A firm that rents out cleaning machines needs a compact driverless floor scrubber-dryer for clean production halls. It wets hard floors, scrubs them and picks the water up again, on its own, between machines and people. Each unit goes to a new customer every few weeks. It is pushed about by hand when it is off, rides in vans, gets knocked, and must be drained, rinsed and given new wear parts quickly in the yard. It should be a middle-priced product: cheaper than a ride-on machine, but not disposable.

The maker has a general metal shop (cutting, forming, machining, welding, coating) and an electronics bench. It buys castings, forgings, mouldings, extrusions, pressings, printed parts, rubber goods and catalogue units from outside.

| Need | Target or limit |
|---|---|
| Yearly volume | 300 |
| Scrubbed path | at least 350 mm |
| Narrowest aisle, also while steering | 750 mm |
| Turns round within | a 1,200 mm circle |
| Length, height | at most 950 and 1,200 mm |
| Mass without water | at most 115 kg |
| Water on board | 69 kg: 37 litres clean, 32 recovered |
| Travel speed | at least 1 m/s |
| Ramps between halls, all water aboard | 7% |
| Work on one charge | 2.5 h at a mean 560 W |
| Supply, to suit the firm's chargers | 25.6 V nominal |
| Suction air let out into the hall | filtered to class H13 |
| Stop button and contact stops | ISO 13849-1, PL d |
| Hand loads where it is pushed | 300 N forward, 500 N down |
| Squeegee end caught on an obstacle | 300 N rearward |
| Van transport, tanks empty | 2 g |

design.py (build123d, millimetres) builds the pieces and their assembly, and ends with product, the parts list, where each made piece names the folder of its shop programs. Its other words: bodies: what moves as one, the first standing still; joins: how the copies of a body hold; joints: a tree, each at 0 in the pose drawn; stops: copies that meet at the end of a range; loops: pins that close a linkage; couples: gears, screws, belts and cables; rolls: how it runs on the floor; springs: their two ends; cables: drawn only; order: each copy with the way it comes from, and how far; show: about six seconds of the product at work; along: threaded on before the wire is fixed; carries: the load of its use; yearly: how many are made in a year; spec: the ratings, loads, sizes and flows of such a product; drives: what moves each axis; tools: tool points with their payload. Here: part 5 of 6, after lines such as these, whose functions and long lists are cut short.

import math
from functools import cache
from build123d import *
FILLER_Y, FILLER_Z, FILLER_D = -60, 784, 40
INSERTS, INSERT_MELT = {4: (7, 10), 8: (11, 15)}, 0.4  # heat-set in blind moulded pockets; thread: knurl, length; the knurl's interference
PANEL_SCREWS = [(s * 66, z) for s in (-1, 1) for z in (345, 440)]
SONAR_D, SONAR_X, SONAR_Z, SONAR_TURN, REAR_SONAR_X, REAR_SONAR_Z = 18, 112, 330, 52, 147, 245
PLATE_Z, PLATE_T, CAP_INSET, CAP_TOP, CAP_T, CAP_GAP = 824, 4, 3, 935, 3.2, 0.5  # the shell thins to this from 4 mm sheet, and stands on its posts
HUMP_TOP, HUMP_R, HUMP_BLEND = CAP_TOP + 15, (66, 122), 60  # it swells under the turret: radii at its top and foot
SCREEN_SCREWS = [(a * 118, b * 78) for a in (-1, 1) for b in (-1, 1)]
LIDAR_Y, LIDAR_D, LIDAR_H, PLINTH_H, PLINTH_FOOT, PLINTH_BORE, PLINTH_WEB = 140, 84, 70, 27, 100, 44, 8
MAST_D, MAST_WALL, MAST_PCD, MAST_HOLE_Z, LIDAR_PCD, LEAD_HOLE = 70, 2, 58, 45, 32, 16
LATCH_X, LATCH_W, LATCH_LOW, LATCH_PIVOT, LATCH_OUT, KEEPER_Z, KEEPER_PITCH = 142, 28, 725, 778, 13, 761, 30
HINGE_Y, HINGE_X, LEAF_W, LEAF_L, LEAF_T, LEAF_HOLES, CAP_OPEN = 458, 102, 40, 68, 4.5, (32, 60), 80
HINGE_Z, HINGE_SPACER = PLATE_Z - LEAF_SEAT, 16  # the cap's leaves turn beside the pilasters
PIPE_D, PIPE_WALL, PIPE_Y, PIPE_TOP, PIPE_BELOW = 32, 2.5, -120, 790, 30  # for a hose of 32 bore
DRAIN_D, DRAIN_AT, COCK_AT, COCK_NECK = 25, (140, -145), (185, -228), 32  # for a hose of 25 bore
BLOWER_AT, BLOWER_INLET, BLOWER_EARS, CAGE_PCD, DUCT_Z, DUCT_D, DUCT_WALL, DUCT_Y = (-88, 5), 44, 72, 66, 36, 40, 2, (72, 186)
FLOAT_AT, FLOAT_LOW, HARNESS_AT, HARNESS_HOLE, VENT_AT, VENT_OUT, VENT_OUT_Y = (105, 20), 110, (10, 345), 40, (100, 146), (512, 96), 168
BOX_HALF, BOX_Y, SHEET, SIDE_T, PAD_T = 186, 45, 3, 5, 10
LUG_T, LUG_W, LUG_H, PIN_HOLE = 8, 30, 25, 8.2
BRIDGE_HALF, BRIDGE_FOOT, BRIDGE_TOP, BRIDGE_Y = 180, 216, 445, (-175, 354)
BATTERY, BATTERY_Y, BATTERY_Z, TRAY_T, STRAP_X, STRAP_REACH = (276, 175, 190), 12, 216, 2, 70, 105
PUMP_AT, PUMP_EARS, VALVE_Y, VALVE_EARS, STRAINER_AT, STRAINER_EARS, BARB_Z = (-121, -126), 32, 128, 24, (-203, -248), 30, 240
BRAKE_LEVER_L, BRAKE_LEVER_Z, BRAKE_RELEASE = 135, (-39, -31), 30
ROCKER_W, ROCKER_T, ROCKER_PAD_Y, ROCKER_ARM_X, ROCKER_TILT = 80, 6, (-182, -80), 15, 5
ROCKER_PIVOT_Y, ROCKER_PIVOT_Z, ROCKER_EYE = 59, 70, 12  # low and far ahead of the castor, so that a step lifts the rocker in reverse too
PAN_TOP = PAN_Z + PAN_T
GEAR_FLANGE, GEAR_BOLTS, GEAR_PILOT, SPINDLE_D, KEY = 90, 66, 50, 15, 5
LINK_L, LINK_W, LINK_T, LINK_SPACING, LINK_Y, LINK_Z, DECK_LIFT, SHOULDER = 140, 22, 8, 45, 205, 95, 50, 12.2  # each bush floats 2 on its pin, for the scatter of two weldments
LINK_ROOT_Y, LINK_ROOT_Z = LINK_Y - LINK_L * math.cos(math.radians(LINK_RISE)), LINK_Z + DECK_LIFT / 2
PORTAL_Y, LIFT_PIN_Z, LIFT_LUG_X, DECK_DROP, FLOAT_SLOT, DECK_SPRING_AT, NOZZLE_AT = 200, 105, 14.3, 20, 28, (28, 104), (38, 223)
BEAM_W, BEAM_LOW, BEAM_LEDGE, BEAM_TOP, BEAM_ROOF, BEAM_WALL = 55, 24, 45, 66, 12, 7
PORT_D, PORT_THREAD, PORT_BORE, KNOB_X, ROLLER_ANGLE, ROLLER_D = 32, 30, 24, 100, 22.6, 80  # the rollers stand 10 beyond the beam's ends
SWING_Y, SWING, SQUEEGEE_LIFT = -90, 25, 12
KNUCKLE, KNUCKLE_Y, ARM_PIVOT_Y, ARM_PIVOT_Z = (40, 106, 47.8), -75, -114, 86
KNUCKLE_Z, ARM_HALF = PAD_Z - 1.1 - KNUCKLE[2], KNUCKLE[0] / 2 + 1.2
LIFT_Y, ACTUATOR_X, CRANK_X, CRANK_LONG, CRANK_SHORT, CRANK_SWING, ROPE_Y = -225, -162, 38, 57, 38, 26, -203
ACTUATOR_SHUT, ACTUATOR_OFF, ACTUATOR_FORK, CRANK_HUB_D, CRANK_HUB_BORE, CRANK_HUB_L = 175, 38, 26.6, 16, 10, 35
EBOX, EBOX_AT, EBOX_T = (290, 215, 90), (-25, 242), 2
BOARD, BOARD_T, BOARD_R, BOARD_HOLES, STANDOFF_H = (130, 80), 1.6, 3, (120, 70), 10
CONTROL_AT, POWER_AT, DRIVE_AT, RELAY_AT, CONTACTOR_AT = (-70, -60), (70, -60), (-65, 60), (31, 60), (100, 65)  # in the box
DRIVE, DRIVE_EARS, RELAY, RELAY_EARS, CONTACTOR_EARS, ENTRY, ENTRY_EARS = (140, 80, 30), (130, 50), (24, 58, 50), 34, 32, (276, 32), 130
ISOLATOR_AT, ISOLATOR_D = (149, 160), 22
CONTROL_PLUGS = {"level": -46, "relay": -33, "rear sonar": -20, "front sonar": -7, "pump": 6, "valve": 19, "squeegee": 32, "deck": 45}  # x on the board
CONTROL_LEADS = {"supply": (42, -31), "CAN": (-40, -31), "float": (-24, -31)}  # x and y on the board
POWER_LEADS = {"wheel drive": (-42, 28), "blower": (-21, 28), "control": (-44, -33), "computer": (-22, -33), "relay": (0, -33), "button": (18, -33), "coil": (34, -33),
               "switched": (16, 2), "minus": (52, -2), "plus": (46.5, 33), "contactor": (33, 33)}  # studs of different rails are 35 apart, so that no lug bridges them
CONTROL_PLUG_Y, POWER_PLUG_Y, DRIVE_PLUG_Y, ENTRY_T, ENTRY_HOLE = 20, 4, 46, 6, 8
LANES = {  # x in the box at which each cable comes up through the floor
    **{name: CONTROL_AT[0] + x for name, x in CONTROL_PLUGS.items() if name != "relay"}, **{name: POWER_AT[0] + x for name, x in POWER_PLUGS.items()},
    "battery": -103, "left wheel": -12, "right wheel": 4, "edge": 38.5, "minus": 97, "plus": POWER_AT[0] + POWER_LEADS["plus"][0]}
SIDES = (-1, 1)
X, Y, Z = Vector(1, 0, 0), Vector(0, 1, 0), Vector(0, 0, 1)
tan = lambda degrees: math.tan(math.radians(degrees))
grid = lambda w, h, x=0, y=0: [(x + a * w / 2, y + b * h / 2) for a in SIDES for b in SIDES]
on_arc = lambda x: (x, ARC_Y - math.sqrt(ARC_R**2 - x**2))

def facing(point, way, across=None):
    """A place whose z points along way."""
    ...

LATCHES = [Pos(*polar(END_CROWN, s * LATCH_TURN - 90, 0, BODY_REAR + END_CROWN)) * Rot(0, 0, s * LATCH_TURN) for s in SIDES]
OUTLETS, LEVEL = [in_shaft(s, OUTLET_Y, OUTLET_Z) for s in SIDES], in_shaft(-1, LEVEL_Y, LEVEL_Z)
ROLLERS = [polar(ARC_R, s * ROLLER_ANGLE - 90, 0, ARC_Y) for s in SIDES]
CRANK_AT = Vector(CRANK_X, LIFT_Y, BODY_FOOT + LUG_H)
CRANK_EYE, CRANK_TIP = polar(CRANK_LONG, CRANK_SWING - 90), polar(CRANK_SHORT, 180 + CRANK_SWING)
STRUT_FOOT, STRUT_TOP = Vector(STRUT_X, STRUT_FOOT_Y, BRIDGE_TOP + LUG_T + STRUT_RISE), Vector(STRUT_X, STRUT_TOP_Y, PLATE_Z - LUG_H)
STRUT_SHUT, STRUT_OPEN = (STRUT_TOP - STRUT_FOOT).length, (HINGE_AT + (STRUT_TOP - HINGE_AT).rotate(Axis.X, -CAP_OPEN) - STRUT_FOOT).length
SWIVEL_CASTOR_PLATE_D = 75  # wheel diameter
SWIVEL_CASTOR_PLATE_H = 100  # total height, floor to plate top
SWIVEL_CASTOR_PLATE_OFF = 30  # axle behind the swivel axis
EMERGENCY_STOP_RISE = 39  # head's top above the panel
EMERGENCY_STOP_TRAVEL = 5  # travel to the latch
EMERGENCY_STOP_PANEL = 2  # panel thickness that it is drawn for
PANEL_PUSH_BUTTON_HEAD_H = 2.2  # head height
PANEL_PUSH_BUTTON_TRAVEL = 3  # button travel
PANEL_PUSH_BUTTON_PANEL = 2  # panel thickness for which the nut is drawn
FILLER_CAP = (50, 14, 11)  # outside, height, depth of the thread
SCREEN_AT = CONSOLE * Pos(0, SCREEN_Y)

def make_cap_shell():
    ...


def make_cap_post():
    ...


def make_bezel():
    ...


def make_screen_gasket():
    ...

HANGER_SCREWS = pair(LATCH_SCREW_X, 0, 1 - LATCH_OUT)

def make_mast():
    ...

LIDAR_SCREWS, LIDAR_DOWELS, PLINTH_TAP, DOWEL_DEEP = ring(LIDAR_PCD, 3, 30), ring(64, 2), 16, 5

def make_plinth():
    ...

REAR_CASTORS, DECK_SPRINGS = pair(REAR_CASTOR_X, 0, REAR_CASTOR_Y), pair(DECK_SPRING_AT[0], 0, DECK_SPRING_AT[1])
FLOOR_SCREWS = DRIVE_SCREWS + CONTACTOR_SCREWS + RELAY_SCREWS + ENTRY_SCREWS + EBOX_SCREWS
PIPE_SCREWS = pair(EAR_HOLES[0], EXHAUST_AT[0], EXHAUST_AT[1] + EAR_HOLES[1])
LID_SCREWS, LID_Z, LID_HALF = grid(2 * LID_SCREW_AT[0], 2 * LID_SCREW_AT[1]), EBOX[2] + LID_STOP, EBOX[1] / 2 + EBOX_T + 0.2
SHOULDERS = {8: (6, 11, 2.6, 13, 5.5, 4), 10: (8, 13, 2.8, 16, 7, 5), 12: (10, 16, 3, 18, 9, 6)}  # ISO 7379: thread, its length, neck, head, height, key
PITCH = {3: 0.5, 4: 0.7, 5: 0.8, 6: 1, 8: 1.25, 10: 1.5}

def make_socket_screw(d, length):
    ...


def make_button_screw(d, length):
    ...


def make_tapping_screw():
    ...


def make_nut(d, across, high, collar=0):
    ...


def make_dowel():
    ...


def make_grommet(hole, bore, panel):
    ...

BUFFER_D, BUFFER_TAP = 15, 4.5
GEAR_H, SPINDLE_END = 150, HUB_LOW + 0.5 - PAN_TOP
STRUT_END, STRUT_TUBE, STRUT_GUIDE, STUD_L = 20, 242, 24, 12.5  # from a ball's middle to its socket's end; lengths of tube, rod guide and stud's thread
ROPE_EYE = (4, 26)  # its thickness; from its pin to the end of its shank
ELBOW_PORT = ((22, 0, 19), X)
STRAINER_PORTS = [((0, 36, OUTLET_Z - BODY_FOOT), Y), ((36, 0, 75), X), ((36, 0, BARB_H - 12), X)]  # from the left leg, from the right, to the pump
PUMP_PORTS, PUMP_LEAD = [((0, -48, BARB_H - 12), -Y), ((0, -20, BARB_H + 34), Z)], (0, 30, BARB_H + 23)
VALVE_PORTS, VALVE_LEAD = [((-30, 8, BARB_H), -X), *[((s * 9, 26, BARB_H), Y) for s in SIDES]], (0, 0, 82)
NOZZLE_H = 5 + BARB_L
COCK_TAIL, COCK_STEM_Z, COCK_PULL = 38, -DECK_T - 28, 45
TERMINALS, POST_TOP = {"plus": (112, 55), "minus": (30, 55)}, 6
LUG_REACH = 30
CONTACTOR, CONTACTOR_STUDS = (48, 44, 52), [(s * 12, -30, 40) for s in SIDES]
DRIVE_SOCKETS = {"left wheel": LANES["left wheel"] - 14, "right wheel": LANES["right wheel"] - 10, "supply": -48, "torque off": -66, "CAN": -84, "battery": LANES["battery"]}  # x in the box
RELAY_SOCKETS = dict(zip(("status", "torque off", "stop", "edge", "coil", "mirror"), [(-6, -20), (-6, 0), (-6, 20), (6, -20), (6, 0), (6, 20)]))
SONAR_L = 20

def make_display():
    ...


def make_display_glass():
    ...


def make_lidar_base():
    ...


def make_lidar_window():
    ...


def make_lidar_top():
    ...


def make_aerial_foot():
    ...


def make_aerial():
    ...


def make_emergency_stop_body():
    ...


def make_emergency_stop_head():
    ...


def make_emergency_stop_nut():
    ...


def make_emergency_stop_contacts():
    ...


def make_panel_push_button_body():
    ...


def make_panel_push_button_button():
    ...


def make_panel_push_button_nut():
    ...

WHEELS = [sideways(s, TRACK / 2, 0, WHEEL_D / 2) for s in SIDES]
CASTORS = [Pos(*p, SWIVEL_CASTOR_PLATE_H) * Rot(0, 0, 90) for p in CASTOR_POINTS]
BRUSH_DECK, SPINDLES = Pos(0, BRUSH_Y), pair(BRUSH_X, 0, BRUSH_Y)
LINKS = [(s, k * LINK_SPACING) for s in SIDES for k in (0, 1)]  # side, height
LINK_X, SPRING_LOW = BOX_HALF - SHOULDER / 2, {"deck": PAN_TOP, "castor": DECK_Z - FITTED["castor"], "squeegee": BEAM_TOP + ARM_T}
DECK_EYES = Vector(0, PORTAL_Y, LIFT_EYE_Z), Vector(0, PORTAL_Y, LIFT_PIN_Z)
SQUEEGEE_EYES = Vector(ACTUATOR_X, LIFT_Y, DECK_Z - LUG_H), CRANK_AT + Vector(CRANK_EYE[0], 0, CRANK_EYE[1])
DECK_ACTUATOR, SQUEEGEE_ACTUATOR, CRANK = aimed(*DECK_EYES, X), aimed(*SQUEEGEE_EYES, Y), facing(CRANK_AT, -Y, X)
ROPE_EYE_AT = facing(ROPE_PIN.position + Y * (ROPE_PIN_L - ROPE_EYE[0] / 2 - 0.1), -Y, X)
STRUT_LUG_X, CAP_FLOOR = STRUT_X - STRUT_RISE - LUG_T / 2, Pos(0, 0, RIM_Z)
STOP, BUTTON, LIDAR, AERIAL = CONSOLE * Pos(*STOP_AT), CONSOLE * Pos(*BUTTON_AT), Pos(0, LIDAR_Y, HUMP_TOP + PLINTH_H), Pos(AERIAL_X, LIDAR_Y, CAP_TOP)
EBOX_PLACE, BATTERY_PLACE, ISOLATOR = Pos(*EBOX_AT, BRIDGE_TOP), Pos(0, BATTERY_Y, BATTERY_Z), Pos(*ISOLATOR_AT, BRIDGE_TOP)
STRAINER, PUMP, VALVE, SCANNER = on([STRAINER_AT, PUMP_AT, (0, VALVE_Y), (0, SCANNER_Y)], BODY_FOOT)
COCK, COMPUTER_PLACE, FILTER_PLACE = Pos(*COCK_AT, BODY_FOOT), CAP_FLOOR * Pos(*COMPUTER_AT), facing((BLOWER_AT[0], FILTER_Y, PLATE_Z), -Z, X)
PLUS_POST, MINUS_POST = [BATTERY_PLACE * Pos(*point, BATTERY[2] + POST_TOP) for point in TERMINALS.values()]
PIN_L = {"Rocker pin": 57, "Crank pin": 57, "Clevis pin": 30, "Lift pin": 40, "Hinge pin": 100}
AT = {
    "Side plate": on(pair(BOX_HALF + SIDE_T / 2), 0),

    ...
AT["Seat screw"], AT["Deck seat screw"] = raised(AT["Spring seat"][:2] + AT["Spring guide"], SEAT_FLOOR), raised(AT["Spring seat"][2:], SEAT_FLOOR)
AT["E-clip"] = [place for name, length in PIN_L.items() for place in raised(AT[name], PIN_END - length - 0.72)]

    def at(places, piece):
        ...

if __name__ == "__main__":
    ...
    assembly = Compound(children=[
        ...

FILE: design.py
        *at("Cap screw", make_socket_screw(3, 8)),  # Cap screw
        CAP_FLOOR * Pos(*HARNESS_AT) * make_grommet(HARNESS_HOLE, 32, PLATE_T),  # Harness grommet-1
        CAP_FLOOR * Pos(0, LIDAR_Y) * make_mast(),  # Mast-1
        CAP_FLOOR * facing((MAST_D / 2, LIDAR_Y, MAST_HOLE_Z), X) * make_grommet(LEAD_HOLE, 10, 3),  # Mast grommet-1
        Pos() * make_cap_shell(),  # Cap shell-1
        *at("Cap post", make_cap_post()),  # Cap post
        *at("Post screw", make_tapping_screw()),  # Post screw
        *at("Mast screw", make_socket_screw(6, 140)),  # Mast screw
        Pos(0, LIDAR_Y, HUMP_TOP) * make_plinth(),  # Plinth-1
        LIDAR * make_lidar_base(),  # Lidar base-1
        LIDAR * make_lidar_window(),  # Lidar window-1
        LIDAR * make_lidar_top(),  # Lidar top-1
        *at("Lidar screw", make_socket_screw(4, 16)),  # Lidar screw
        *at("Lidar dowel", make_dowel()),  # Lidar dowel
        AERIAL * make_aerial_foot(),  # Aerial foot-1
        AERIAL * make_aerial(),  # Aerial-1
        AERIAL * Pos(0, 0, -CAP_T - 4) * make_nut(12, 16, 4),  # Aerial nut-1
        SCREEN_AT * make_bezel(),  # Bezel-1
        SCREEN_AT * Pos(0, 0, -CAP_T - 3) * make_screen_gasket(),  # Screen gasket-1
        SCREEN_AT * make_display(),  # Display-1
        SCREEN_AT * make_display_glass(),  # Display glass-1
        *at("Screen screw", make_button_screw(3, 12)),  # Screen screw
        STOP * make_emergency_stop_body(),  # Stop button body-1
        STOP * make_emergency_stop_head(),  # Stop button head-1
        STOP * Pos(0, 0, EMERGENCY_STOP_PANEL - CAP_T) * make_emergency_stop_nut(),  # Stop button nut-1
        STOP * make_emergency_stop_contacts(),  # Stop button contacts-1
        BUTTON * make_panel_push_button_body(),  # Start button body-1
        BUTTON * make_panel_push_button_button(),  # Start button-1
        BUTTON * Pos(0, 0, PANEL_PUSH_BUTTON_PANEL - CAP_T) * make_panel_push_button_nut(),  # Start button nut-1
    ])


# ---- Parts list

def made(material, finish, *names, **more):
    return {name: {"folder": name.lower().replace(" ", "_"), "material": material, "finish": finish, **more} for name in names}


def standard(size, *names, finish="stainless steel"):
    return {name: {"bought": size, "finish": finish} for name in names}


def unit(title, parts):
    """parts: name to material, finish, grams and threads."""
    return {name: {"bought": title, "material": material, "finish": finish, "grams": grams, **({"threads": list(threads)} if threads else {})} for name, (material, finish, grams, *threads) in parts.items()}


def thread(male, d, start, end, at=(0, 0), pitch=None):
    return {"male": male, "d": d, "pitch": pitch or PITCH[d], "from": [*at, start], "to": [*at, end]}


def shoulder_screw(d, length, grams, *names):
    m, long, neck = SHOULDERS[d][:3]
    return unit(f"shoulder screw {d} x {length}, M{m}, ISO 7379, stainless A2", {name: (*INOX, grams, thread(True, m, -neck, -long)) for name in names})


INOX, ZINC, BLACK, GREY, BRASS = ("stainless steel 304", "stainless steel"), ("zinc steel", "zinc steel"), ("PA6", "black plastic"), ("PA6", "grey plastic"), ("brass C360", "brass")
RUBBER, CASING, BUSH = ("rubber", "black rubber"), ("aluminium A380", "black paint"), ("PA6", "dark grey plastic")
ACTUATOR = "electric linear actuator 24 V, 500 N, 12 mm/s, stroke {}, self-locking, with end switches, {}"

# Threads without a nylon ring or jam nut get threadlocker; those through the lid of the dirty tank, and the suction port, get thread sealant.
PIECES = {
    **made("HDPE", "white plastic", "Body", "Filler neck"),
    **made("HDPE", "dark grey plastic", "Dirty tank", "Standpipe", "Drain spigot"),
    **made("ABS", "black plastic", "Cap shell", "Rear cover", "Front panel", "Bezel", "Cap post"),
    **made("acetal (POM)", "black plastic", "Filler cap", "Spring seat", "Spring guide", "Suction port", "Deflector"),
    **made("acetal (POM)", "#dcdcd4 plastic", "Roller"),
    **made("PP", "grey plastic", "Basket"),
    **made("ABS", "grey plastic", "Exhaust funnel"),
    **made("aluminium 3003-O annealed", "aluminium", "Exhaust pipe"),
    **made("mild steel S235", "black paint", "Chassis deck", "Axle box", "Side plate", "Axle pad", "Pivot pad", "Castor bracket", "Portal", "Bumper carrier", "Cover post", "Battery tray", "Lug"),
    **made("mild steel S235", "black paint", "Rocker", "Rocker arm", "Rocker lug", "Sensor bracket", "Camera wedge", "Battery strap"),
    **made("mild steel S235", "zinc steel", "Link", "Crank", "Crank hub"),
    **made("stainless steel 304", "stainless steel", "Squeegee arm", "Arm cheek", "Spring tongue", "Wheel fork", "Fork bar", "Rear strap", "Front strap", "Skirt strap", "Deck spring", "Castor spring", "Squeegee spring"),
    **made("aluminium 5052-H32", "aluminium", "Bridge", "Strut lug", "Pipe ear", "Electronics box", "Electronics lid"),
    **made("aluminium 5052-H32", "black paint", "Cap plate", "Cap rib", "Ear doubler", "Brush plate", "Brush rim", "Link cheek", "Lift lug"),
    **made("aluminium 6061-T6", "aluminium", "Axle clamp", "Knuckle", "Brush hub", "Mast"),
    **made("aluminium 6061-T6", "black paint", "Plinth"),
    **made("aluminium 6063-T6", "black paint", "Handle", "Hinge leaf"),
    **made("aluminium A356", "aluminium", "Beam"),
    **made("rubber NR", "#4a3624 rubber", "Rear blade", "Front blade"),
    **made("rubber EPDM", "black rubber", "Skirt", "Battery mat"),
    **made("foam", "black rubber", "Funnel gasket", "Lid gasket", "Screen gasket", "Blower gasket", "Channel stop"),
    **made("FR4", "green plastic", "Control board", "Power board"),

    **standard("ISO4762 M3x6", "Board screw", "Camera screw"), **standard("ISO4762 M3x8", "Cap screw"), **standard("ISO4762 M4x6", "Blower screw", "Strap screw"),
    **standard("ISO4762 M4x8", "Unit screw", "Bridge screw", "Bracket screw"), **standard("ISO4762 M4x10", "Floor screw", "Pipe screw", "Deflector screw"), **standard("ISO4762 M4x12", "Seat screw"),
    **standard("ISO4762 M4x14", "Strip screw", "Deck seat screw"), **standard("ISO4762 M4x16", "Lidar screw"), **standard("ISO4762 M5x12", "Tongue screw"), **standard("ISO4762 M5x16", "Fork screw"),
    **standard("ISO4762 M6x16", "Motor screw"), **standard("ISO4762 M6x40", "Wheel bolt"), **standard("ISO4762 M6x140", "Mast screw"),
    **standard("ISO4762 M8x12", "Minus bolt"), **standard("ISO4762 M8x16", "Castor bolt"), **standard("ISO4762 M8x20", "Rocker bolt", "Body bolt"), **standard("ISO4762 M8x25", "Plus bolt"), **standard("ISO4762 M8x45", "Axle bolt"),
    **standard("ISO7380 M4x6", "Lid screw", "Earth screw"), **standard("ISO7380 M4x12", "Skirt screw", "Latch screw"), **standard("ISO7380 M5x12", "Blade screw"), **standard("ISO7380 M6x16", "Hub screw"),
    **standard("ISO7380 M3x12", "Screen screw", finish="blackened steel"), **standard("ISO7380 M5x10", "Cover screw", finish="blackened steel"),
    **standard("ISO10642 M4x10", "Insert screw"), **standard("ISO10642 M4x14", "Leaf screw"), **standard("TAPPING 4.2x16", "Post screw"),
    **standard("ISO10511 M4", "Skirt nut", "Leaf nut"), **standard("ISO7040 M6", "Wheel nut"), **standard("ISO7040 M8", "Castor nut", "Arm nut"),
    **standard("ISO4032 M8", "Link nut"), **standard("ISO4035 M6", "Jam nut"), **standard("ISO4035 M10", "Swing nut"), **standard("CLINCH M4", "Box nut"), **standard("CLINCH M5", "Cover nut"),
    **standard("ISO7089 M6", "Wheel washer"), **standard("ISO7089 M8", "Arm washer", "Knob washer"), **standard("DIN6799 6", "E-clip"),
    **standard(f"STANDOFF M3x{STANDOFF_H}", "Standoff"), **standard("ISO2338 3x10", "Lidar dowel"), **standard("MAGNET 10x3", "Hub magnet"),
    **shoulder_screw(8, 20, 15, "Rope pin"), **shoulder_screw(10, 12, 21, "Link pin"),
    **shoulder_screw(10, 16, 24, "Roller pin", "Swing stop pin"), **shoulder_screw(10, 50, 45, "Arm pin"), **shoulder_screw(12, 50, 69, "Swing pin"),
    **unit("spacer sleeve 6.2 x 8 x 25, stainless A2", {"Wheel sleeve": (*INOX, 4)}),
    **unit("spacer sleeve 8.2 x 12 x 15, nylon", {"Rope spacer": (*BLACK, 1)}),
    **unit("spacer sleeve 8.2 x 12 x 16, nylon", {"Hinge spacer": (*BLACK, 1)}),
    **{name: unit(f"grooved clevis pin 8 x {length}, stainless A2", {name: (*INOX, round(3.5 + 0.39 * length))})[name] for name, length in PIN_L.items()},
    **unit("large washer ISO7093 M6, 6.4 x 18 x 1.6, stainless A2", {"Hub washer": (*INOX, 2.8)}),
    **unit("large washer ISO7093 M8, 8.4 x 24 x 2, stainless A2", {"Body washer": (*INOX, 6.3)}),
    **unit("flanged plain bush 8 x 10 x 7.5, flange 15, plastic", {"Crank bush": (*BUSH, 0.4)}),
    **unit("flanged plain bush 10 x 12 x 10, flange 18, plastic", {"Link bush": (*BUSH, 0.7)}),
    **unit("flanged bush 10 x 18 x 15, flange 22, polyurethane 80 Shore A", {"Arm bush": ("TPU", "#303030 plastic", 3.3)}),
    **unit("flanged plain bush 12 x 14 x 15, flange 20, plastic", {"Swing bush": (*BUSH, 1.1)}),
    **unit("knurled heat-set insert M8, 11 x 15", {"Foot insert": (*BRASS, 5.6, thread(False, 8, 0, -INSERTS[8][1]))}),
    **unit("knurled heat-set insert M4, 7 x 10", {"Small insert": (*BRASS, 2.2, thread(False, 4, 0, -INSERTS[4][1]))}),
    **unit("split cable gland for a 35 mm hole, 2 mm panel, for five leads of 3 to 7 mm", {"Box gland": (*RUBBER, 7)}),
    **unit("rubber grommet for a 48 mm hole, 48 x 40, 4 mm panel", {"Exhaust grommet": (*RUBBER, 9)}),
    **unit("rubber grommet for a 40 mm hole, 40 x 31.4, 4 mm panel", {"Drain holder": (*RUBBER, 7)}),
    **unit("clip-on edge trim for 4 mm plate, cut to 195", {"Notch trim": (*RUBBER, 7)}),
    **unit("slit rubber grommet for a 16 mm hole, 16 x 8, 4 mm panel", {"Deck grommet": (*RUBBER, 2)}),
    **unit("slit rubber grommet for a 16 mm hole, 16 x 10, 3 mm panel", {"Mast grommet": (*RUBBER, 2)}),
    **unit("rubber grommet for a 40 mm hole, 40 x 32, 4 mm panel", {"Harness grommet": (*RUBBER, 7)}),
    **unit("EPDM tank grommet for a 16 mm hole, 16 x 10, 5 mm wall", {"Tank grommet": ("rubber EPDM", "black rubber", 2)}),
    **unit("push-in cap for a 20 mm hole, head 40, LDPE", {"Tie cap": ("LDPE", "white plastic", 3)}),
    **unit("EPDM bung with pull knob for a 16 mm hole, 5 mm wall", {"Drain plug": ("rubber EPDM", "black rubber", 4)}),
    **unit("polyurethane buffer sleeve 10 x 20 x 16, 90 Shore A", {"Swing stop": ("TPU", "#303030 plastic", 4.5)}),
    **unit("anti-vibration mount 15 x 15, M4 male and female", {"Blower mount stud": (*ZINC, 3, thread(True, 4, 0, -10)), "Blower mount": (*RUBBER, 2.4), "Blower mount nut": (*ZINC, 2.3, thread(False, 4, BUFFER_D, BUFFER_D - BUFFER_TAP))}),
    **unit("ribbed tube end plug for tube dia. 32 x 2", {"Handle plug": ("LDPE", "black plastic", 4)}),
    **unit("star knob 40, M8x16 stud, DIN 6336", {"Star knob": (*BLACK, 16.5), "Star knob stud": (*ZINC, 12.3, thread(True, 8, 0, -16))}),
    **unit("swaged stud terminal M5 for 2.5 mm wire rope", {"Rope terminal": (*INOX, 6, thread(True, 5, 0, -6))}),
    **unit("swaged eye terminal, 9 mm eye, for 2.5 mm wire rope", {"Rope eye": (*INOX, 8)}),
    **unit("gas spring 8/18, stroke 200, length 490, 200 N, with damped end stop, ball sockets and M6 ball studs", {
        "Gas spring tube": ("mild steel S235", "black paint", 160), "Gas spring rod": ("steel C45", "chrome", 115), "Gas spring stud": (*ZINC, 9, thread(True, 6, 0, -STUD_L))}),
    **unit("cam hook latch 28 x 60, draw 8, with friction pivot, 300 N", {
        "Latch hanger": (*BLACK, 18, *[thread(False, 4, PLATE_Z, PLATE_Z - 12, p) for p in HANGER_SCREWS]), "Latch lever": (*BLACK, 14)}),
    **unit("keeper 18 x 46 for cam hook latch", {"Latch keeper": ("stainless steel 304", "blackened steel", 23)}),

    **unit("servo hub motor 200 mm, 24 V 200 W, 11 N m, with spring-applied brake, hand release lever and 4096-count encoder", {
        "Hub axle": ("steel C45", "zinc steel", 220), "Hub stator": ("electrical steel M400-50A", "blackened steel", 1300), "Hub winding": ("copper", "copper", 750),
        "Hub encoder": ("FR4", "green plastic", 20), "Hub brake": (*ZINC, 450), "Hub brake disc": (*ZINC, 75), "Hub brake lever": ("aluminium A380", "black paint", 75), "Hub bearing inner ring": ("bearing steel 100Cr6", "steel", 24),
        "Hub bearing outer ring": ("bearing steel 100Cr6", "steel", 45), "Hub rotor": (*CASING, 580), "Hub rotor magnets": ("neodymium", "nickel", 360), "Hub cover": (*CASING, 300), "Tyre": ("TPU", "#3a3a3a rubber", 480)}),
    **unit("swivel castor, top plate 77 x 67, 75 x 25 polyurethane, 75 kg", {"Castor plate": ("mild steel S235", "black paint", 153), "Castor fork": ("mild steel S235", "black paint", 194), "Castor wheel": ("rubber", "grey", 87)}),
    **unit("plain-bore wheel 50 x 18, polyurethane, bore 8", {"Trailing wheel": ("TPU", "#303030 plastic", 33)}),
    **unit("brushless planetary gear motor 24 V 150 W, 15:1, 200 rpm, 6 N m, with built-in driver", {
        "Brush motor": (*CASING, 2300, *[thread(False, 6, 0, 10, p) for p in grid(GEAR_BOLTS, GEAR_BOLTS)]), "Brush motor shaft": (*INOX, 125, thread(False, 6, SPINDLE_END, SPINDLE_END + 16))}),
    **unit("disc brush 203 mm, hexagon drive 36, magnetic, with finger notches", {"Brush disc": ("PP", "dark grey plastic", 360), "Brush ring": ("stainless steel 430", "stainless steel", 27), "Brush bristles": ("PP", "#303030 plastic", 130)}),
    **unit(ACTUATOR.format(DECK_LIFT + DECK_DROP, "plain eye"), {"Deck actuator": (*CASING, 560), "Deck actuator rod": ("aluminium 6061-T6", "chrome", 150)}),
    **unit(ACTUATOR.format(50, "forked eye, foot turned 90 degrees"), {"Squeegee actuator": (*CASING, 560), "Squeegee actuator rod": ("aluminium 6061-T6", "chrome", 150)}),

    **unit("tank elbow with barbed 11 mm stem, for 6 mm hose", {"Outlet elbow": (*GREY, 5)}),
    **unit("hose nozzle M10x1 for 6 mm hose", {"Nozzle": (*INOX, 12, thread(True, 10, 0, -7, pitch=1))}),
    **unit("bowl strainer 50 mesh with tap, for 6 mm hose", {"Strainer": ("PP", "black plastic", 70)}),
    **unit("diaphragm pump 24 V 12 W, 0.5 l/min", {"Pump": (*BLACK, 260)}),
    **unit("solenoid valve 24 V 5 W, normally closed, two outlets", {"Water valve": (*BLACK, 120)}),
    **unit("hose-end cock, bore 20, for 25 mm hose", {"Drain cock": ("PP", "black plastic", 70), "Drain cock lever": ("PP", "black plastic", 7)}),
    **unit("brushless bypass blower 24 V 300 W, 15 kPa, with built-in driver", {"Blower": (*CASING, 950)}),
    **unit(f"EPDM air hose 36 x 40, cut to {DUCT_Y[1] - DUCT_Y[0]}", {"Duct": ("rubber EPDM", "black rubber", 32)}),
    **unit("spring band clip 40 x 10", {"Duct clip": ("spring steel", "zinc steel", 11)}),
    **unit("filter hood 110 x 120 with 36 mm spigot", {"Exhaust hood": ("PP", "grey plastic", 150)}),
    **unit("exhaust filter cassette H13, 110 x 120 x 20", {"Exhaust filter": ("PP", "grey plastic", 34), "Exhaust filter pleats": ("felt", "white", 30)}),
    **unit("float shut-off cage with 48 mm ball, spray skirt and demister sock", {"Float cage": ("PP", "black plastic", 72), "Float ball": ("PP", "white plastic", 9)}),
    **unit("hollow D seal 18 x 22, EPDM sponge, self-adhesive, joined into a ring", {"Tank gasket": ("foam", "black rubber", 85)}),
    **unit("float switch M10, 24 V 0.5 A", {"Float switch": ("PP", "white plastic", 12, thread(True, 10, 0, 14, pitch=1)), "Float switch nut": ("PP", "white plastic", 1, thread(False, 10, 0, 4, pitch=1))}),
    **unit("optical level sensor with barbed 11 mm stem, 5 V", {"Level sensor": ("PC", "clear", 5)}),

    **unit("lithium iron phosphate battery 25.6 V 60 Ah with protection board, thermistor and coulomb counter on CAN", {
        "Battery": ("ABS V0", "dark grey plastic", 13500, *[thread(False, 8, BATTERY[2] + POST_TOP, BATTERY[2] + POST_TOP - 14, p) for p in TERMINALS.values()])}),
    **unit("battery terminal fuse 60 A, 58 V", {"Main fuse": ("bakelite", "red plastic", 25)}),
    **unit("insulating shoulder bush 8.2 x 10 x 13, for terminal fuse", {"Fuse bush": ("bakelite", "black plastic", 1)}),
    **unit("tubular cable lug 10 mm2, M10", {"Plus lug": ("copper", "tin", 11)}),
    **unit("tubular cable lug 10 mm2, M8", {"Minus lug": ("copper", "tin", 10)}),
    **unit("battery terminal boot for a 22 mm post", {"Terminal boot": (*RUBBER, 8)}),
    **unit("battery isolator switch 100 A, 48 V, 22 mm neck, removable key", {
        "Isolator": (*BLACK, 130, thread(True, ISOLATOR_D, -SHEET, 12, pitch=1.5)), "Isolator key": ("PA6", "red plastic", 14), "Isolator nut": (*BLACK, 3, thread(False, ISOLATOR_D, 0, 5, pitch=1.5))}),
    **unit("DC contactor 100 A, coil 24 V 4 W, with mirror contact", {"Contactor": (*BLACK, 280)}),
    **unit("safety relay 24 V 3 W, two channels, inputs for a stop button, an 8.2 kohm edge and a mirror contact, ISO 13849 PL d", {"Safety relay": ("PA6", "yellow plastic", 130)}),
    **unit("dual servo drive 24 V, 2 x 15 A, CAN, with brake outputs, safe torque off and inrush limiter", {"Wheel drive": (*CASING, 450)}),
    **unit(f"slit cable entry strip with {len(LANES)} membranes", {"Cable entry": ("TPE", "grey plastic", 55)}),
    **unit("fanless navigation computer 12 V 25 W, with Wi-Fi and 4G", {"Computer": (*CASING, 750)}),
    **unit("speaker 50 mm, 8 ohm 3 W", {"Speaker": (*BLACK, 45)}),
    **unit("2D laser scanner 12 V 3 W, Ethernet", {"Scanner": (*BLACK, 200)}),
    **unit("stereo depth camera 5 V 2 W, USB 3", {"Depth camera": (*CASING, 75)}),
    **unit("charging contact block 2 x 30 A", {"Charge block": (*BLACK, 70), "Charge pad": (*BRASS, 8)}),
    **unit("ultrasonic sensor M18, 12 V, RS-485", {"Ultrasonic sensor": (*BLACK, 12, thread(True, SONAR_D, 0, 1 - SONAR_L, pitch=1)), "Ultrasonic nut": (*BLACK, 1, thread(False, SONAR_D, 0, 4, pitch=1))}),
    **unit("optical drop sensor M18, time of flight, 12 V, RS-485", {"Drop sensor": (*BLACK, 12, thread(True, SONAR_D, 0, 1 - SONAR_L, pitch=1)), "Drop sensor nut": (*BLACK, 1, thread(False, SONAR_D, 0, 4, pitch=1))}),
    **unit("safety edge 56 x 17, 1.1 m, a lead at each end, self-adhesive", {"Safety edge": ("rubber EPDM", "black rubber", 520)}),
    **unit("safety edge 56 x 17, 0.42 m, 8.2 kohm end resistor, self-adhesive", {"Toe edge": ("rubber EPDM", "black rubber", 200)}),
    **unit("antistatic trailing strap 18 x 2", {"Earth strap": (*RUBBER, 10)}),
    **unit("3D lidar 360 degrees, 12 V 10 W, Ethernet", {
        "Lidar base": (*CASING, 330, *[thread(False, 4, 0, 10, p) for p in LIDAR_SCREWS]), "Lidar window": ("PC", "#14181c plastic", 190), "Lidar top": ("aluminium A380", "dark grey paint", 90)}),
    **unit("4G and Wi-Fi aerial, M12 foot", {
        "Aerial foot": ("brass C360", "nickel", 40, thread(True, 12, 0, -12, pitch=1)), "Aerial": ("ABS", "black plastic", 18), "Aerial nut": ("brass C360", "nickel", 4, thread(False, 12, 0, 4, pitch=1))}),
    **unit("touch display 10.1 inch, 12 V 6 W", {
        "Display": (*CASING, 620, *[thread(False, 3, -CAP_T, -CAP_T - 8, p) for p in SCREEN_SCREWS]), "Display glass": ("glass", "#c8d8f0 plastic", 110)}),
    **unit("emergency stop button 22 mm, 40 mm head, twist release, 2 NC", {
        "Stop button body": (*BLACK, 14, thread(True, 22, -13, -0.5, pitch=1.5)), "Stop button head": ("PA6", "red plastic", 14),
        "Stop button nut": (*GREY, 4, thread(False, 22, -8, -2, pitch=1.5)), "Stop button contacts": (*GREY, 28)}),
    **unit("panel push button 22 mm, latching, flush, 5 A, lit 24 V", {
        "Start button body": (*INOX, 28.8, thread(True, 22, 0, -16, pitch=1)), "Start button": (*INOX, 4.8), "Start button nut": ("brass C360", "nickel", 5, thread(False, 22, -2, -5, pitch=1))}),
}
PIECES["Filler neck"]["threads"] = [thread(True, FILLER_D - 4, 11, 20, pitch=2)]
PIECES["Suction port"]["threads"] = [thread(True, PORT_THREAD, -2.5, -BEAM_ROOF, pitch=1.5)]
PIECES["Beam"]["threads"] = [thread(False, PORT_THREAD, BEAM_TOP, BEAM_TOP - BEAM_ROOF, on_arc(0), 1.5)]
PIECES["Filler cap"]["threads"] = [thread(False, FILLER_D - 4, 0, FILLER_CAP[2], pitch=2)]


# ---- Bodies, joins and joints

def copies(name, *numbers):
    """The copies with these numbers, or all that stand in AT."""
    return [f"{name}-{k}" for k in numbers or range(1, len(AT[name]) + 1)]


each = lambda k, *names: [f"{name}-{k}" for name in names]
span = lambda first, last: range(first, last + 1)
xyz = lambda v: [round(c, 3) + 0.0 for c in Vector(v)]
spot = lambda place, *point: xyz((place * Pos(*point)).position)
way = lambda place, axis=Z: xyz((place * Pos(axis)).position - place.position)
joined = lambda how, first, others: [[first, other, how] for other in others]
paired = lambda how, firsts, seconds: [[a, b, how] for a, b in zip(firsts, seconds)]
NAMED_SIDES, LINK_NAMES = ((1, "left"), (2, "right")), ["lower left link", "upper left link", "lower right link", "upper right link"]
CASTOR_NAMES = ["front castor", "left castor", "right castor"]

HUB_FIXED = lambda k: each(k, "Hub axle", "Hub stator", "Hub winding", "Hub encoder", "Hub brake") + copies("Hub bearing inner ring", 2 * k - 1, 2 * k)
HUB_TURNING = lambda k: each(k, "Tyre", "Hub rotor", "Hub rotor magnets", "Hub cover", "Hub brake disc") + copies("Hub bearing outer ring", 2 * k - 1, 2 * k)
BRUSH = lambda k: each(k, "Brush disc", "Brush ring", "Brush bristles")
CASTOR = lambda k: each(k, "Castor plate", "Castor fork", "Castor wheel")
four = lambda k: span(4 * k - 3, 4 * k)
PINS = [copy for name in PIN_L for copy in copies(name)]
with_clip = lambda pin: [pin, f"E-clip-{PINS.index(pin) + 1}"]

BODIES = {
    "frame": ["Chassis deck-1"],
    **{f"{side} wheel": HUB_TURNING(k) for k, side in NAMED_SIDES},
    **{f"{side} brake lever": [f"Hub brake lever-{k}"] for k, side in NAMED_SIDES},
    **{f"{side} rocker": [f"Rocker-{k}", *copies("Rocker arm", 2 * k - 1, 2 * k), f"Castor plate-{k + 1}", f"Spring guide-{k + 4}", f"Seat screw-{k + 6}", *copies("Rocker bolt", *four(k)), *copies("Castor nut", *four(k + 1))] for k, side in NAMED_SIDES},
    **{name: [f"Castor fork-{k}"] for k, name in enumerate(CASTOR_NAMES, 1)},
    **{f"{name} wheel": [f"Castor wheel-{k}"] for k, name in enumerate(CASTOR_NAMES, 1)},
    **{name: [f"Link-{k}", *copies("Link bush", 2 * k - 1, 2 * k)] for k, name in enumerate(LINK_NAMES, 1)},
    "brush deck": [*each(1, "Brush plate", "Brush rim", "Skirt", "Skirt strap"), *copies("Lift lug"), *copies("Skirt screw"), *copies("Skirt nut"), *copies("Link cheek"), *copies("Brush motor", 1, 2), *copies("Motor screw"),
                   *copies("Nozzle"), *copies("Spring seat", 3, 4), *copies("Deck seat screw"), *copies("Link pin", *four(2)), *copies("Link nut", *four(2)), *with_clip("Lift pin-1")],
    **{f"{side} brush": [*each(k, "Brush motor shaft", "Brush hub", "Hub washer", "Hub screw"), *copies("Hub magnet", *span(3 * k - 2, 3 * k)), *BRUSH(k)] for k, side in NAMED_SIDES},
    "deck actuator": ["Deck actuator-1"], "deck actuator rod": ["Deck actuator rod-1"],
    "squeegee actuator": ["Squeegee actuator-1"], "squeegee actuator rod": ["Squeegee actuator rod-1", *with_clip("Clevis pin-3")],
    "crank": each(1, "Crank", "Crank hub", "Rope pin", "Rope spacer", "Jam nut") + copies("Crank bush"), "rope eye": ["Rope eye-1"],
    "knuckle": ["Knuckle-1", "Spring tongue-1", *copies("Swing bush"), *copies("Arm bush"), *copies("Tongue screw"), *each(2, "Spring seat", "Seat screw")],
    "squeegee": [*each(1, "Beam", "Squeegee arm", "Arm pin", "Arm washer", "Arm nut", "Rope terminal", "Rear blade", "Front blade", "Rear strap", "Front strap", "Suction port"), *each(1, "Spring seat", "Seat screw"),
                 *copies("Arm cheek"), *copies("Channel stop"), *copies("Blade screw"), *copies("Roller pin", 1, 2), *copies("Wheel fork"), *copies("Fork bar", 1, 2), *copies("Fork screw"), *copies("Knob washer"), *copies("Star knob"), *copies("Star knob stud", 1, 2),
                 *copies("Wheel sleeve"), *copies("Wheel bolt"), *copies("Wheel washer"), *copies("Wheel nut")],
    **{f"{side} roller": [f"Roller-{k}"] for k, side in NAMED_SIDES},
    **{f"{side} trailing wheel": [f"Trailing wheel-{k}"] for k, side in NAMED_SIDES},
    "cap": [*each(1, "Cap plate", "Cap shell", "Handle", "Tank gasket", "Deflector", "Deflector screw", "Blower", "Blower gasket", "Duct", "Exhaust hood", "Exhaust filter", "Exhaust filter pleats", "Float cage", "Float ball", "Float switch", "Float switch nut",
                  "Computer", "Harness grommet", "Mast", "Mast grommet", "Plinth", "Lidar base", "Lidar window", "Lidar top", "Aerial foot", "Aerial", "Aerial nut", "Bezel", "Screen gasket", "Display", "Display glass",
                  "Stop button body", "Stop button nut", "Stop button contacts", "Start button body", "Start button nut"),
            *[copy for name in ("Cap rib", "Ear doubler", "Handle plug", "Leaf screw", "Leaf nut", "Latch screw", "Blower mount", "Blower screw", "Duct clip", "Cap screw", "Cap post", "Post screw", "Mast screw", "Lidar screw", "Lidar dowel", "Screen screw") for copy in copies(name)],
            *copies("Blower mount stud", 1, 2, 3), *copies("Blower mount nut", 1, 2, 3), *copies("Hinge leaf", 3, 4), *copies("Latch hanger", 1, 2), *each(2, "Strut lug", "Gas spring stud")],
    **{f"{side} latch": [f"Latch lever-{k}"] for k, side in NAMED_SIDES},
    "gas spring rod": ["Gas spring rod-1"], "gas spring tube": ["Gas spring tube-1"],
    "stop button": ["Stop button head-1"], "start button": ["Start button-1"], "isolator": ["Isolator key-1"], "drain hose end": ["Drain cock-1"], "drain cock": ["Drain cock lever-1"],
}

JOINS = [
    *joined("weld", "Chassis deck-1", [*each(1, "Axle box", "Castor bracket", "Portal", "Bumper carrier", "Battery tray"), *copies("Side plate"), *copies("Cover post"), *copies("Lug", 2, 3, 4), *copies("Rocker lug")]),
    *joined("weld", "Axle box-1", [*copies("Side plate"), *copies("Axle pad"), "Pivot pad-1", *copies("Rocker lug")]), *paired("weld", copies("Rocker", 1, 1, 2, 2), copies("Rocker arm")),
    *joined("weld", "Brush plate-1", ["Brush rim-1", *copies("Lift lug"), *copies("Link cheek")]),
    *joined("weld", "Squeegee arm-1", copies("Arm cheek")), *paired("weld", copies("Fork bar", 1, 2), copies("Wheel fork")),
    *joined("weld", "Cap plate-1", ["Handle-1", "Strut lug-2", *copies("Cap rib"), *copies("Ear doubler")]), *joined("weld", "Handle-1", copies("Ear doubler")),
    *joined("weld", "Dirty tank-1", ["Standpipe-1", "Drain spigot-1"]),
    ["Portal-1", "Lug-1", "weld"], *joined("weld", "Sensor bracket-1", copies("Camera wedge")), ["Bridge-1", "Strut lug-1", "weld"], ["Exhaust pipe-1", "Pipe ear-1", "weld"], *joined("glue", "Exhaust funnel-1", ["Exhaust pipe-1", "Funnel gasket-1"]),
    ["Body-1", "Filler neck-1", "weld"], *joined("press", "Body-1", copies("Foot insert") + copies("Small insert")),  # the inserts are set hot
    *joined("snap", "Body-1", copies("Tank grommet") + copies("Drain plug")), *joined("press", "Body-1", copies("Tie cap")), *paired("press", copies("Tank grommet"), [*copies("Outlet elbow"), "Level sensor-1"]),

    *paired("press", copies("Electronics box", 1) * len(LID_SCREWS) + copies("Bridge", 1) * len(FLOOR_SCREWS + PIPE_SCREWS), copies("Box nut")),
    *paired("press", copies("Cover post", 1, 1, 2, 2) + copies("Sensor bracket", 1) * len(PANEL_SCREWS), copies("Cover nut")),
    *joined("press", "Duct-1", ["Blower-1", "Exhaust hood-1"]), *joined("clamp", "Duct-1", copies("Duct clip")),
    *joined("press", "Knuckle-1", copies("Swing bush") + copies("Arm bush")),
    *joined("press", "Electronics box-1", copies("Standoff")),
    *joined("press", "Handle-1", copies("Handle plug")),
    *joined("press", "Plinth-1", copies("Lidar dowel")),
    *paired("press", copies("Link", 1, 1, 2, 2, 3, 3, 4, 4), copies("Link bush")), *paired("glue", copies("Brush hub", 1, 1, 1, 2, 2, 2), copies("Hub magnet")),
    *joined("press", "Charge block-1", copies("Charge pad")),  # its maker moulds them in
    ["Crank-1", "Crank hub-1", "weld"], *joined("press", "Crank hub-1", copies("Crank bush")), *joined("glue", "Beam-1", copies("Channel stop")),
    *paired("magnet", copies("Hub magnet"), copies("Brush ring", 1, 1, 1, 2, 2, 2)),
    *paired("snap", PINS, copies("E-clip")),
    *joined("glue", "Cap shell-1", copies("Cap post")), *joined("glue", "Cap plate-1", ["Tank gasket-1", "Blower gasket-1"]), *joined("glue", "Bumper carrier-1", ["Safety edge-1", "Toe edge-1"]), ["Battery tray-1", "Battery mat-1", "glue"],
    ["Electronics lid-1", "Lid gasket-1", "glue"], ["Electronics box-1", "Box gland-1", "snap"], *paired("clamp", ["Main fuse-1", "Battery-1"], copies("Terminal boot")), ["Cap plate-1", "Harness grommet-1", "snap"],
    *joined("snap", "Chassis deck-1", [*copies("Deck grommet", *four(1)), "Exhaust grommet-1", "Drain holder-1"]), ["Chassis deck-1", "Notch trim-1", "clamp"], ["Sensor bracket-1", "Deck grommet-5", "snap"], ["Mast-1", "Mast grommet-1", "snap"],
    ["Dirty tank-1", "Bridge-1", "rests"], ["Basket-1", "Standpipe-1", "rests"],
]


def joint(name, on, moves, at, axis, limits=None, kind="hinge", **more):
    return {"name": name, "type": kind, "on": on, "moves": moves, "at": xyz(at), "axis": xyz(axis), **({"range": limits} if limits else {}), **more}


CRANK_STROKE, ROCKER_RANGE, LATCH_OPEN = math.floor(20 * CRANK_EYE[0]) / 10, [-ROCKER_TILT, 0], 40
link_end = lambda s, z, root: (s * LINK_X, LINK_ROOT_Y, LINK_ROOT_Z + z) if root else (s * LINK_X, LINK_Y, LINK_Z + z)

JOINTS = [
    *[joint(f"{side} wheel", "frame", f"{side} wheel", WHEELS[k - 1].position, -X) for k, side in NAMED_SIDES],
    *[joint(f"{side} brake release", "frame", f"{side} brake lever", spot(WHEELS[k - 1], 0, 0, sum(BRAKE_LEVER_Z) / 2), -X, [0, BRAKE_RELEASE], holds_by=each(k, "Hub brake", "Hub brake lever")) for k, side in NAMED_SIDES],
    *[joint(f"{side} rocker", "frame", f"{side} rocker", (REAR_CASTORS[k - 1][0], ROCKER_PIVOT_Y, ROCKER_PIVOT_Z), X, ROCKER_RANGE) for k, side in NAMED_SIDES],
    *[joint(f"{name} swivel", carrier, name, place.position, Z) for name, carrier, place in zip(CASTOR_NAMES, ("frame", "left rocker", "right rocker"), CASTORS)],
    *[joint(f"{name} wheel", name, f"{name} wheel", spot(place, -SWIVEL_CASTOR_PLATE_OFF, 0, SWIVEL_CASTOR_PLATE_D / 2 - SWIVEL_CASTOR_PLATE_H), -X) for name, place in zip(CASTOR_NAMES, CASTORS)],
    joint("deck actuator tilt", "frame", "deck actuator", DECK_EYES[0], X),
    joint("deck lift", "deck actuator", "deck actuator rod", DECK_EYES[1], Z, [-DECK_DROP, DECK_LIFT], "slide"),  # below 0 the brushes stay on the floor, and the pin sinks in its slots
    *[joint(name, "frame", name, link_end(s, z, True), X) for name, (s, z) in zip(LINK_NAMES, LINKS)],
    joint("deck pin", LINK_NAMES[0], "brush deck", link_end(*LINKS[0], False), X),
    *[joint(f"{side} brush", "brush deck", f"{side} brush", (*SPINDLES[k - 1], PAN_TOP), Z) for k, side in NAMED_SIDES],
    joint("squeegee actuator tilt", "frame", "squeegee actuator", SQUEEGEE_EYES[0], Y),
    joint("squeegee lift", "squeegee actuator", "squeegee actuator rod", SQUEEGEE_EYES[1], -Vector(way(SQUEEGEE_ACTUATOR)), [0, CRANK_STROKE], "slide"),
    joint("crank", "frame", "crank", CRANK_AT + Y * (CRANK_HUB_L - LUG_T) / 2, Y, [0, 2 * CRANK_SWING]),
    joint("rope eye", "crank", "rope eye", ROPE_EYE_AT.position, Y, slack=True),
    joint("squeegee swing", "frame", "knuckle", (0, SWING_Y, KNUCKLE_Z + KNUCKLE[2] / 2), Z, [-SWING, SWING]),
    joint("squeegee arm", "knuckle", "squeegee", (0, ARM_PIVOT_Y, ARM_PIVOT_Z), -X, [0, SQUEEGEE_LIFT]),
    *[joint(f"{side} roller", "squeegee", f"{side} roller", (*ROLLERS[k - 1], BEAM_TOP + 8), Z) for k, side in NAMED_SIDES],
    *[joint(f"{side} trailing wheel", "squeegee", f"{side} trailing wheel", AT["Trailing wheel"][k - 1].position, -X) for k, side in NAMED_SIDES],
    joint("cap", "frame", "cap", (HINGE_X, HINGE_Y, HINGE_Z), -X, [0, CAP_OPEN], after={"left latch": LATCH_OPEN, "right latch": LATCH_OPEN}, holds_by=["Gas spring tube-1", "Gas spring rod-1"]),
    *[joint(f"{side} latch", "cap", f"{side} latch", spot(LATCHES[k - 1], 0, -LATCH_OUT, LATCH_PIVOT), way(LATCHES[k - 1], -X), [0, LATCH_OPEN], holds_by=each(k, "Latch hanger", "Latch lever")) for k, side in NAMED_SIDES],
    joint("gas spring tilt", "frame", "gas spring rod", STRUT_FOOT, X),
    joint("gas spring", "gas spring rod", "gas spring tube", STRUT_TOP, (STRUT_TOP - STRUT_FOOT).normalized(), [0, round(STRUT_OPEN - STRUT_SHUT, 1)], "slide"),
    joint("stop button", "cap", "stop button", spot(STOP, 0, 0, EMERGENCY_STOP_RISE), way(STOP, -Z), [0, EMERGENCY_STOP_TRAVEL], "slide"),
    joint("start button", "cap", "start button", spot(BUTTON, 0, 0, PANEL_PUSH_BUTTON_HEAD_H), way(BUTTON, -Z), [0, PANEL_PUSH_BUTTON_TRAVEL], "slide"),
    joint("isolator", "frame", "isolator", ISOLATOR.position, Z, [0, 90]),
    joint("drain hose", "frame", "drain hose end", COCK.position, -Z, [0, COCK_PULL], "slide", comes_out=True, holds_by=["Drain holder-1", "Drain cock-1"]),
    joint("drain cock", "drain hose end", "drain cock", spot(COCK, 0, -20, COCK_STEM_Z), Y, [0, 90], holds_by=["Drain cock-1", "Drain cock lever-1"]),
]



def lead(d, *stops, finish="black rubber", bend=3.2):
    """Runs from corner to corner, rounded at so many diameters; a name among the stops is the body that carries those after it."""
    body, corners = "frame", []
    for stop in stops:
        if isinstance(stop, str):
            body = stop
        else:
            corners.append((body, Vector(stop)))
    ways = [(b - a).normalized() for (_, a), (_, b) in zip(corners, corners[1:])]
    through = [(*corners[0], ways[0])]
    for (body, corner), before, after in zip(corners[1:], ways, ways[1:]):
        reach = bend * d * tan(before.get_angle(after) / 2)
        through += [(body, corner - before * reach, before), (body, corner + after * reach, after)]
    through.append((*corners[-1], ways[-1]))
    through = [now for now, last in zip(through, [None, *through]) if not last or (now[1] - last[1]).length > 0.5]
    return {"d": d, "finish": finish, "through": [[body, xyz(point), xyz(heading)] for body, point, heading in through]}


def tail(place, port, length):
    """A hose tail's tip, and a point so far out from it."""
    tip, heading = Vector(port[0]), Vector(port[1])
    return [spot(place, *tip), spot(place, *(tip + heading * length))]


ebox = lambda x, y, z: spot(EBOX_PLACE, x, y, z)
lane = lambda name, z: (EBOX_AT[0] + LANES[name], EBOX_AT[1], z)
arch = lambda start, end, high: [ebox(*start), ebox(*start[:2], high), ebox(*end[:2], high), ebox(*end)]
BOARD_TOP, DRIVE_TOP = STANDOFF_H + BOARD_T, EBOX_T + DRIVE[2] - 4
on_control = lambda x, y: (CONTROL_AT[0] + x, CONTROL_AT[1] + y, BOARD_TOP)
on_power = lambda name: (POWER_AT[0] + POWER_LEADS[name][0], POWER_AT[1] + POWER_LEADS[name][1], BOARD_TOP)
on_drive = lambda name: (DRIVE_SOCKETS[name], DRIVE_PLUG_Y, DRIVE_TOP)
on_relay = lambda name: (RELAY_AT[0] + RELAY_SOCKETS[name][0], RELAY_AT[1] + RELAY_SOCKETS[name][1], EBOX_T + RELAY[2] - 4)
past_battery = lambda x, y, z: [(x, y, z), (x, 150, z)]  # beside it, so that it lifts out
to_control = lambda name, z: [lane(name, z), *arch((LANES[name], 0, 0), on_control(CONTROL_PLUGS[name], CONTROL_PLUG_Y), 46)[1:]]
to_power = lambda name, z: [lane(name, z), *arch((LANES[name], 0, 0), (LANES[name], POWER_AT[1] + POWER_PLUG_Y, BOARD_TOP), 52)[1:]]
STUD_IN, STUD_OUT = [Vector(*CONTACTOR_AT, EBOX_T) + Vector(tip) for tip in CONTACTOR_STUDS[::-1]]
sonar = lambda k, x=0, y=0: tail(AT["Ultrasonic sensor"][k - 1], ((x, y, -SONAR_L), -Z), 14)
WATER, RED, YELLOW, VIOLET = [dict(finish=colour) for colour in ("#c8dce0 plastic", "red rubber", "yellow rubber", "#6a3c8c rubber")]

HOSES = [  # each end has a cuff or a hose clip, which is not drawn
    lead(36, "squeegee", (*on_arc(0), BEAM_TOP + 34), (*on_arc(0), 135), "frame", (0, -267, 195), (0, -267, 285), (0, PIPE_Y, 348), (0, PIPE_Y, BRIDGE_TOP - PIPE_BELOW + 2), bend=2.6),  # wire-reinforced stretch hose, good for bends of one diameter
    lead(29, (*DRAIN_AT, BRIDGE_TOP - PIPE_BELOW + 2), (*DRAIN_AT, 360), (*COCK_AT, 303), "drain hose end", spot(COCK, 0, 0, COCK_TAIL - 2), finish="dark grey rubber", bend=3.1),  # stretch hose, 4 to 1: drawn out, it is 0.8 m long
    lead(10, spot(OUTLETS[0], *ELBOW_PORT[0]), spot(STRAINER, *STRAINER_PORTS[0][0]), **WATER),
    lead(10, *tail(OUTLETS[1], ELBOW_PORT, 71), (130, -203, 285), (-60, -203, 285), *tail(STRAINER, STRAINER_PORTS[1], 40)[::-1], **WATER),
    lead(10, *tail(STRAINER, STRAINER_PORTS[2], 52), spot(PUMP, *PUMP_PORTS[0][0]), **WATER),
    lead(10, *tail(PUMP, PUMP_PORTS[1], 40), (-158, -106, 314), (-158, 136, 314), (-100, 136, 314), *tail(VALVE, VALVE_PORTS[0], 40)[::-1], **WATER),
    *[lead(10, *tail(VALVE, port, 18), (s * NOZZLE_AT[0], 198, BARB_Z), (s * NOZZLE_AT[0], 250, 215), "brush deck", (s * NOZZLE_AT[0], NOZZLE_AT[1], 130), (s * NOZZLE_AT[0], NOZZLE_AT[1], PAN_TOP + NOZZLE_H), **WATER) for s, port in zip(SIDES, VALVE_PORTS[1:])],
    lead(2.5, "crank", *tail(ROPE_EYE_AT, ((0, -ROPE_EYE[1], 0), -Y), 10), "squeegee", (29, ROPE_Y, 142), *tail(Pos(0, ROPE_Y, SPRING_LOW["squeegee"]), (Z * 20, Z), 10)[::-1], finish="stainless steel")]  # slack, so that the squeegee can swing

SUPPLY = [  # each stud's lug has a rubber boot, which is not drawn
    lead(7, *tail(PLUS_POST, ((0, LUG_REACH, 16.5), Y), 26), (112, 123, 360), *tail(ISOLATOR, ((0, -11, -SHEET - 42), -Z), 40)[::-1], **RED),
    lead(7, *tail(ISOLATOR, ((0, 11, -SHEET - 42), -Z), 30), lane("plus", 370), *arch((LANES["plus"], 0, 0), on_power("plus"), 62)[1:], **RED),
    lead(7, *tail(MINUS_POST, ((0, LUG_REACH, 4.5), Y), 50), (lane("minus", 0)[0], 195, 416.5), lane("minus", 416.5), *arch((LANES["minus"], 0, 0), on_power("minus"), 56)[1:]),
    lead(7, ebox(*STUD_OUT), ebox(STUD_OUT.X, -20, STUD_OUT.Z), ebox(*on_power("switched")[:2], STUD_OUT.Z), ebox(*on_power("switched")), **RED),
    lead(7, ebox(*STUD_IN), ebox(STUD_IN.X, 22, STUD_IN.Z), ebox(*on_power("contactor")[:2], STUD_IN.Z), ebox(*on_power("contactor")), **RED),
    lead(3, *arch((CONTACTOR_AT[0] + 18, CONTACTOR_AT[1], EBOX_T + CONTACTOR[2]), on_power("coil"), 82)),
    lead(3, *arch((CONTACTOR_AT[0] - 16, CONTACTOR_AT[1], EBOX_T + CONTACTOR[2]), on_relay("mirror"), 68), **YELLOW),
    lead(4, *arch(on_relay("coil"), on_power("relay"), 80), **YELLOW),
    lead(4, *arch(on_relay("torque off"), on_drive("torque off"), 80), **YELLOW),
    lead(3, *arch(on_relay("status"), on_control(CONTROL_PLUGS["relay"], CONTROL_PLUG_Y), 76)),
    lead(8, *arch(on_power("wheel drive"), on_drive("supply"), 68)),
    lead(6, *arch(on_power("control"), on_control(*CONTROL_LEADS["supply"]), 42)),
    lead(4, *arch(on_control(*CONTROL_LEADS["CAN"]), on_drive("CAN"), 62), **VIOLET),
    lead(4, *tail(BATTERY_PLACE, ((-110, BATTERY[1] / 2, 164), Y), 30), lane("battery", 380), *arch((LANES["battery"], 0, 0), on_drive("battery"), 50)[1:], **VIOLET)]
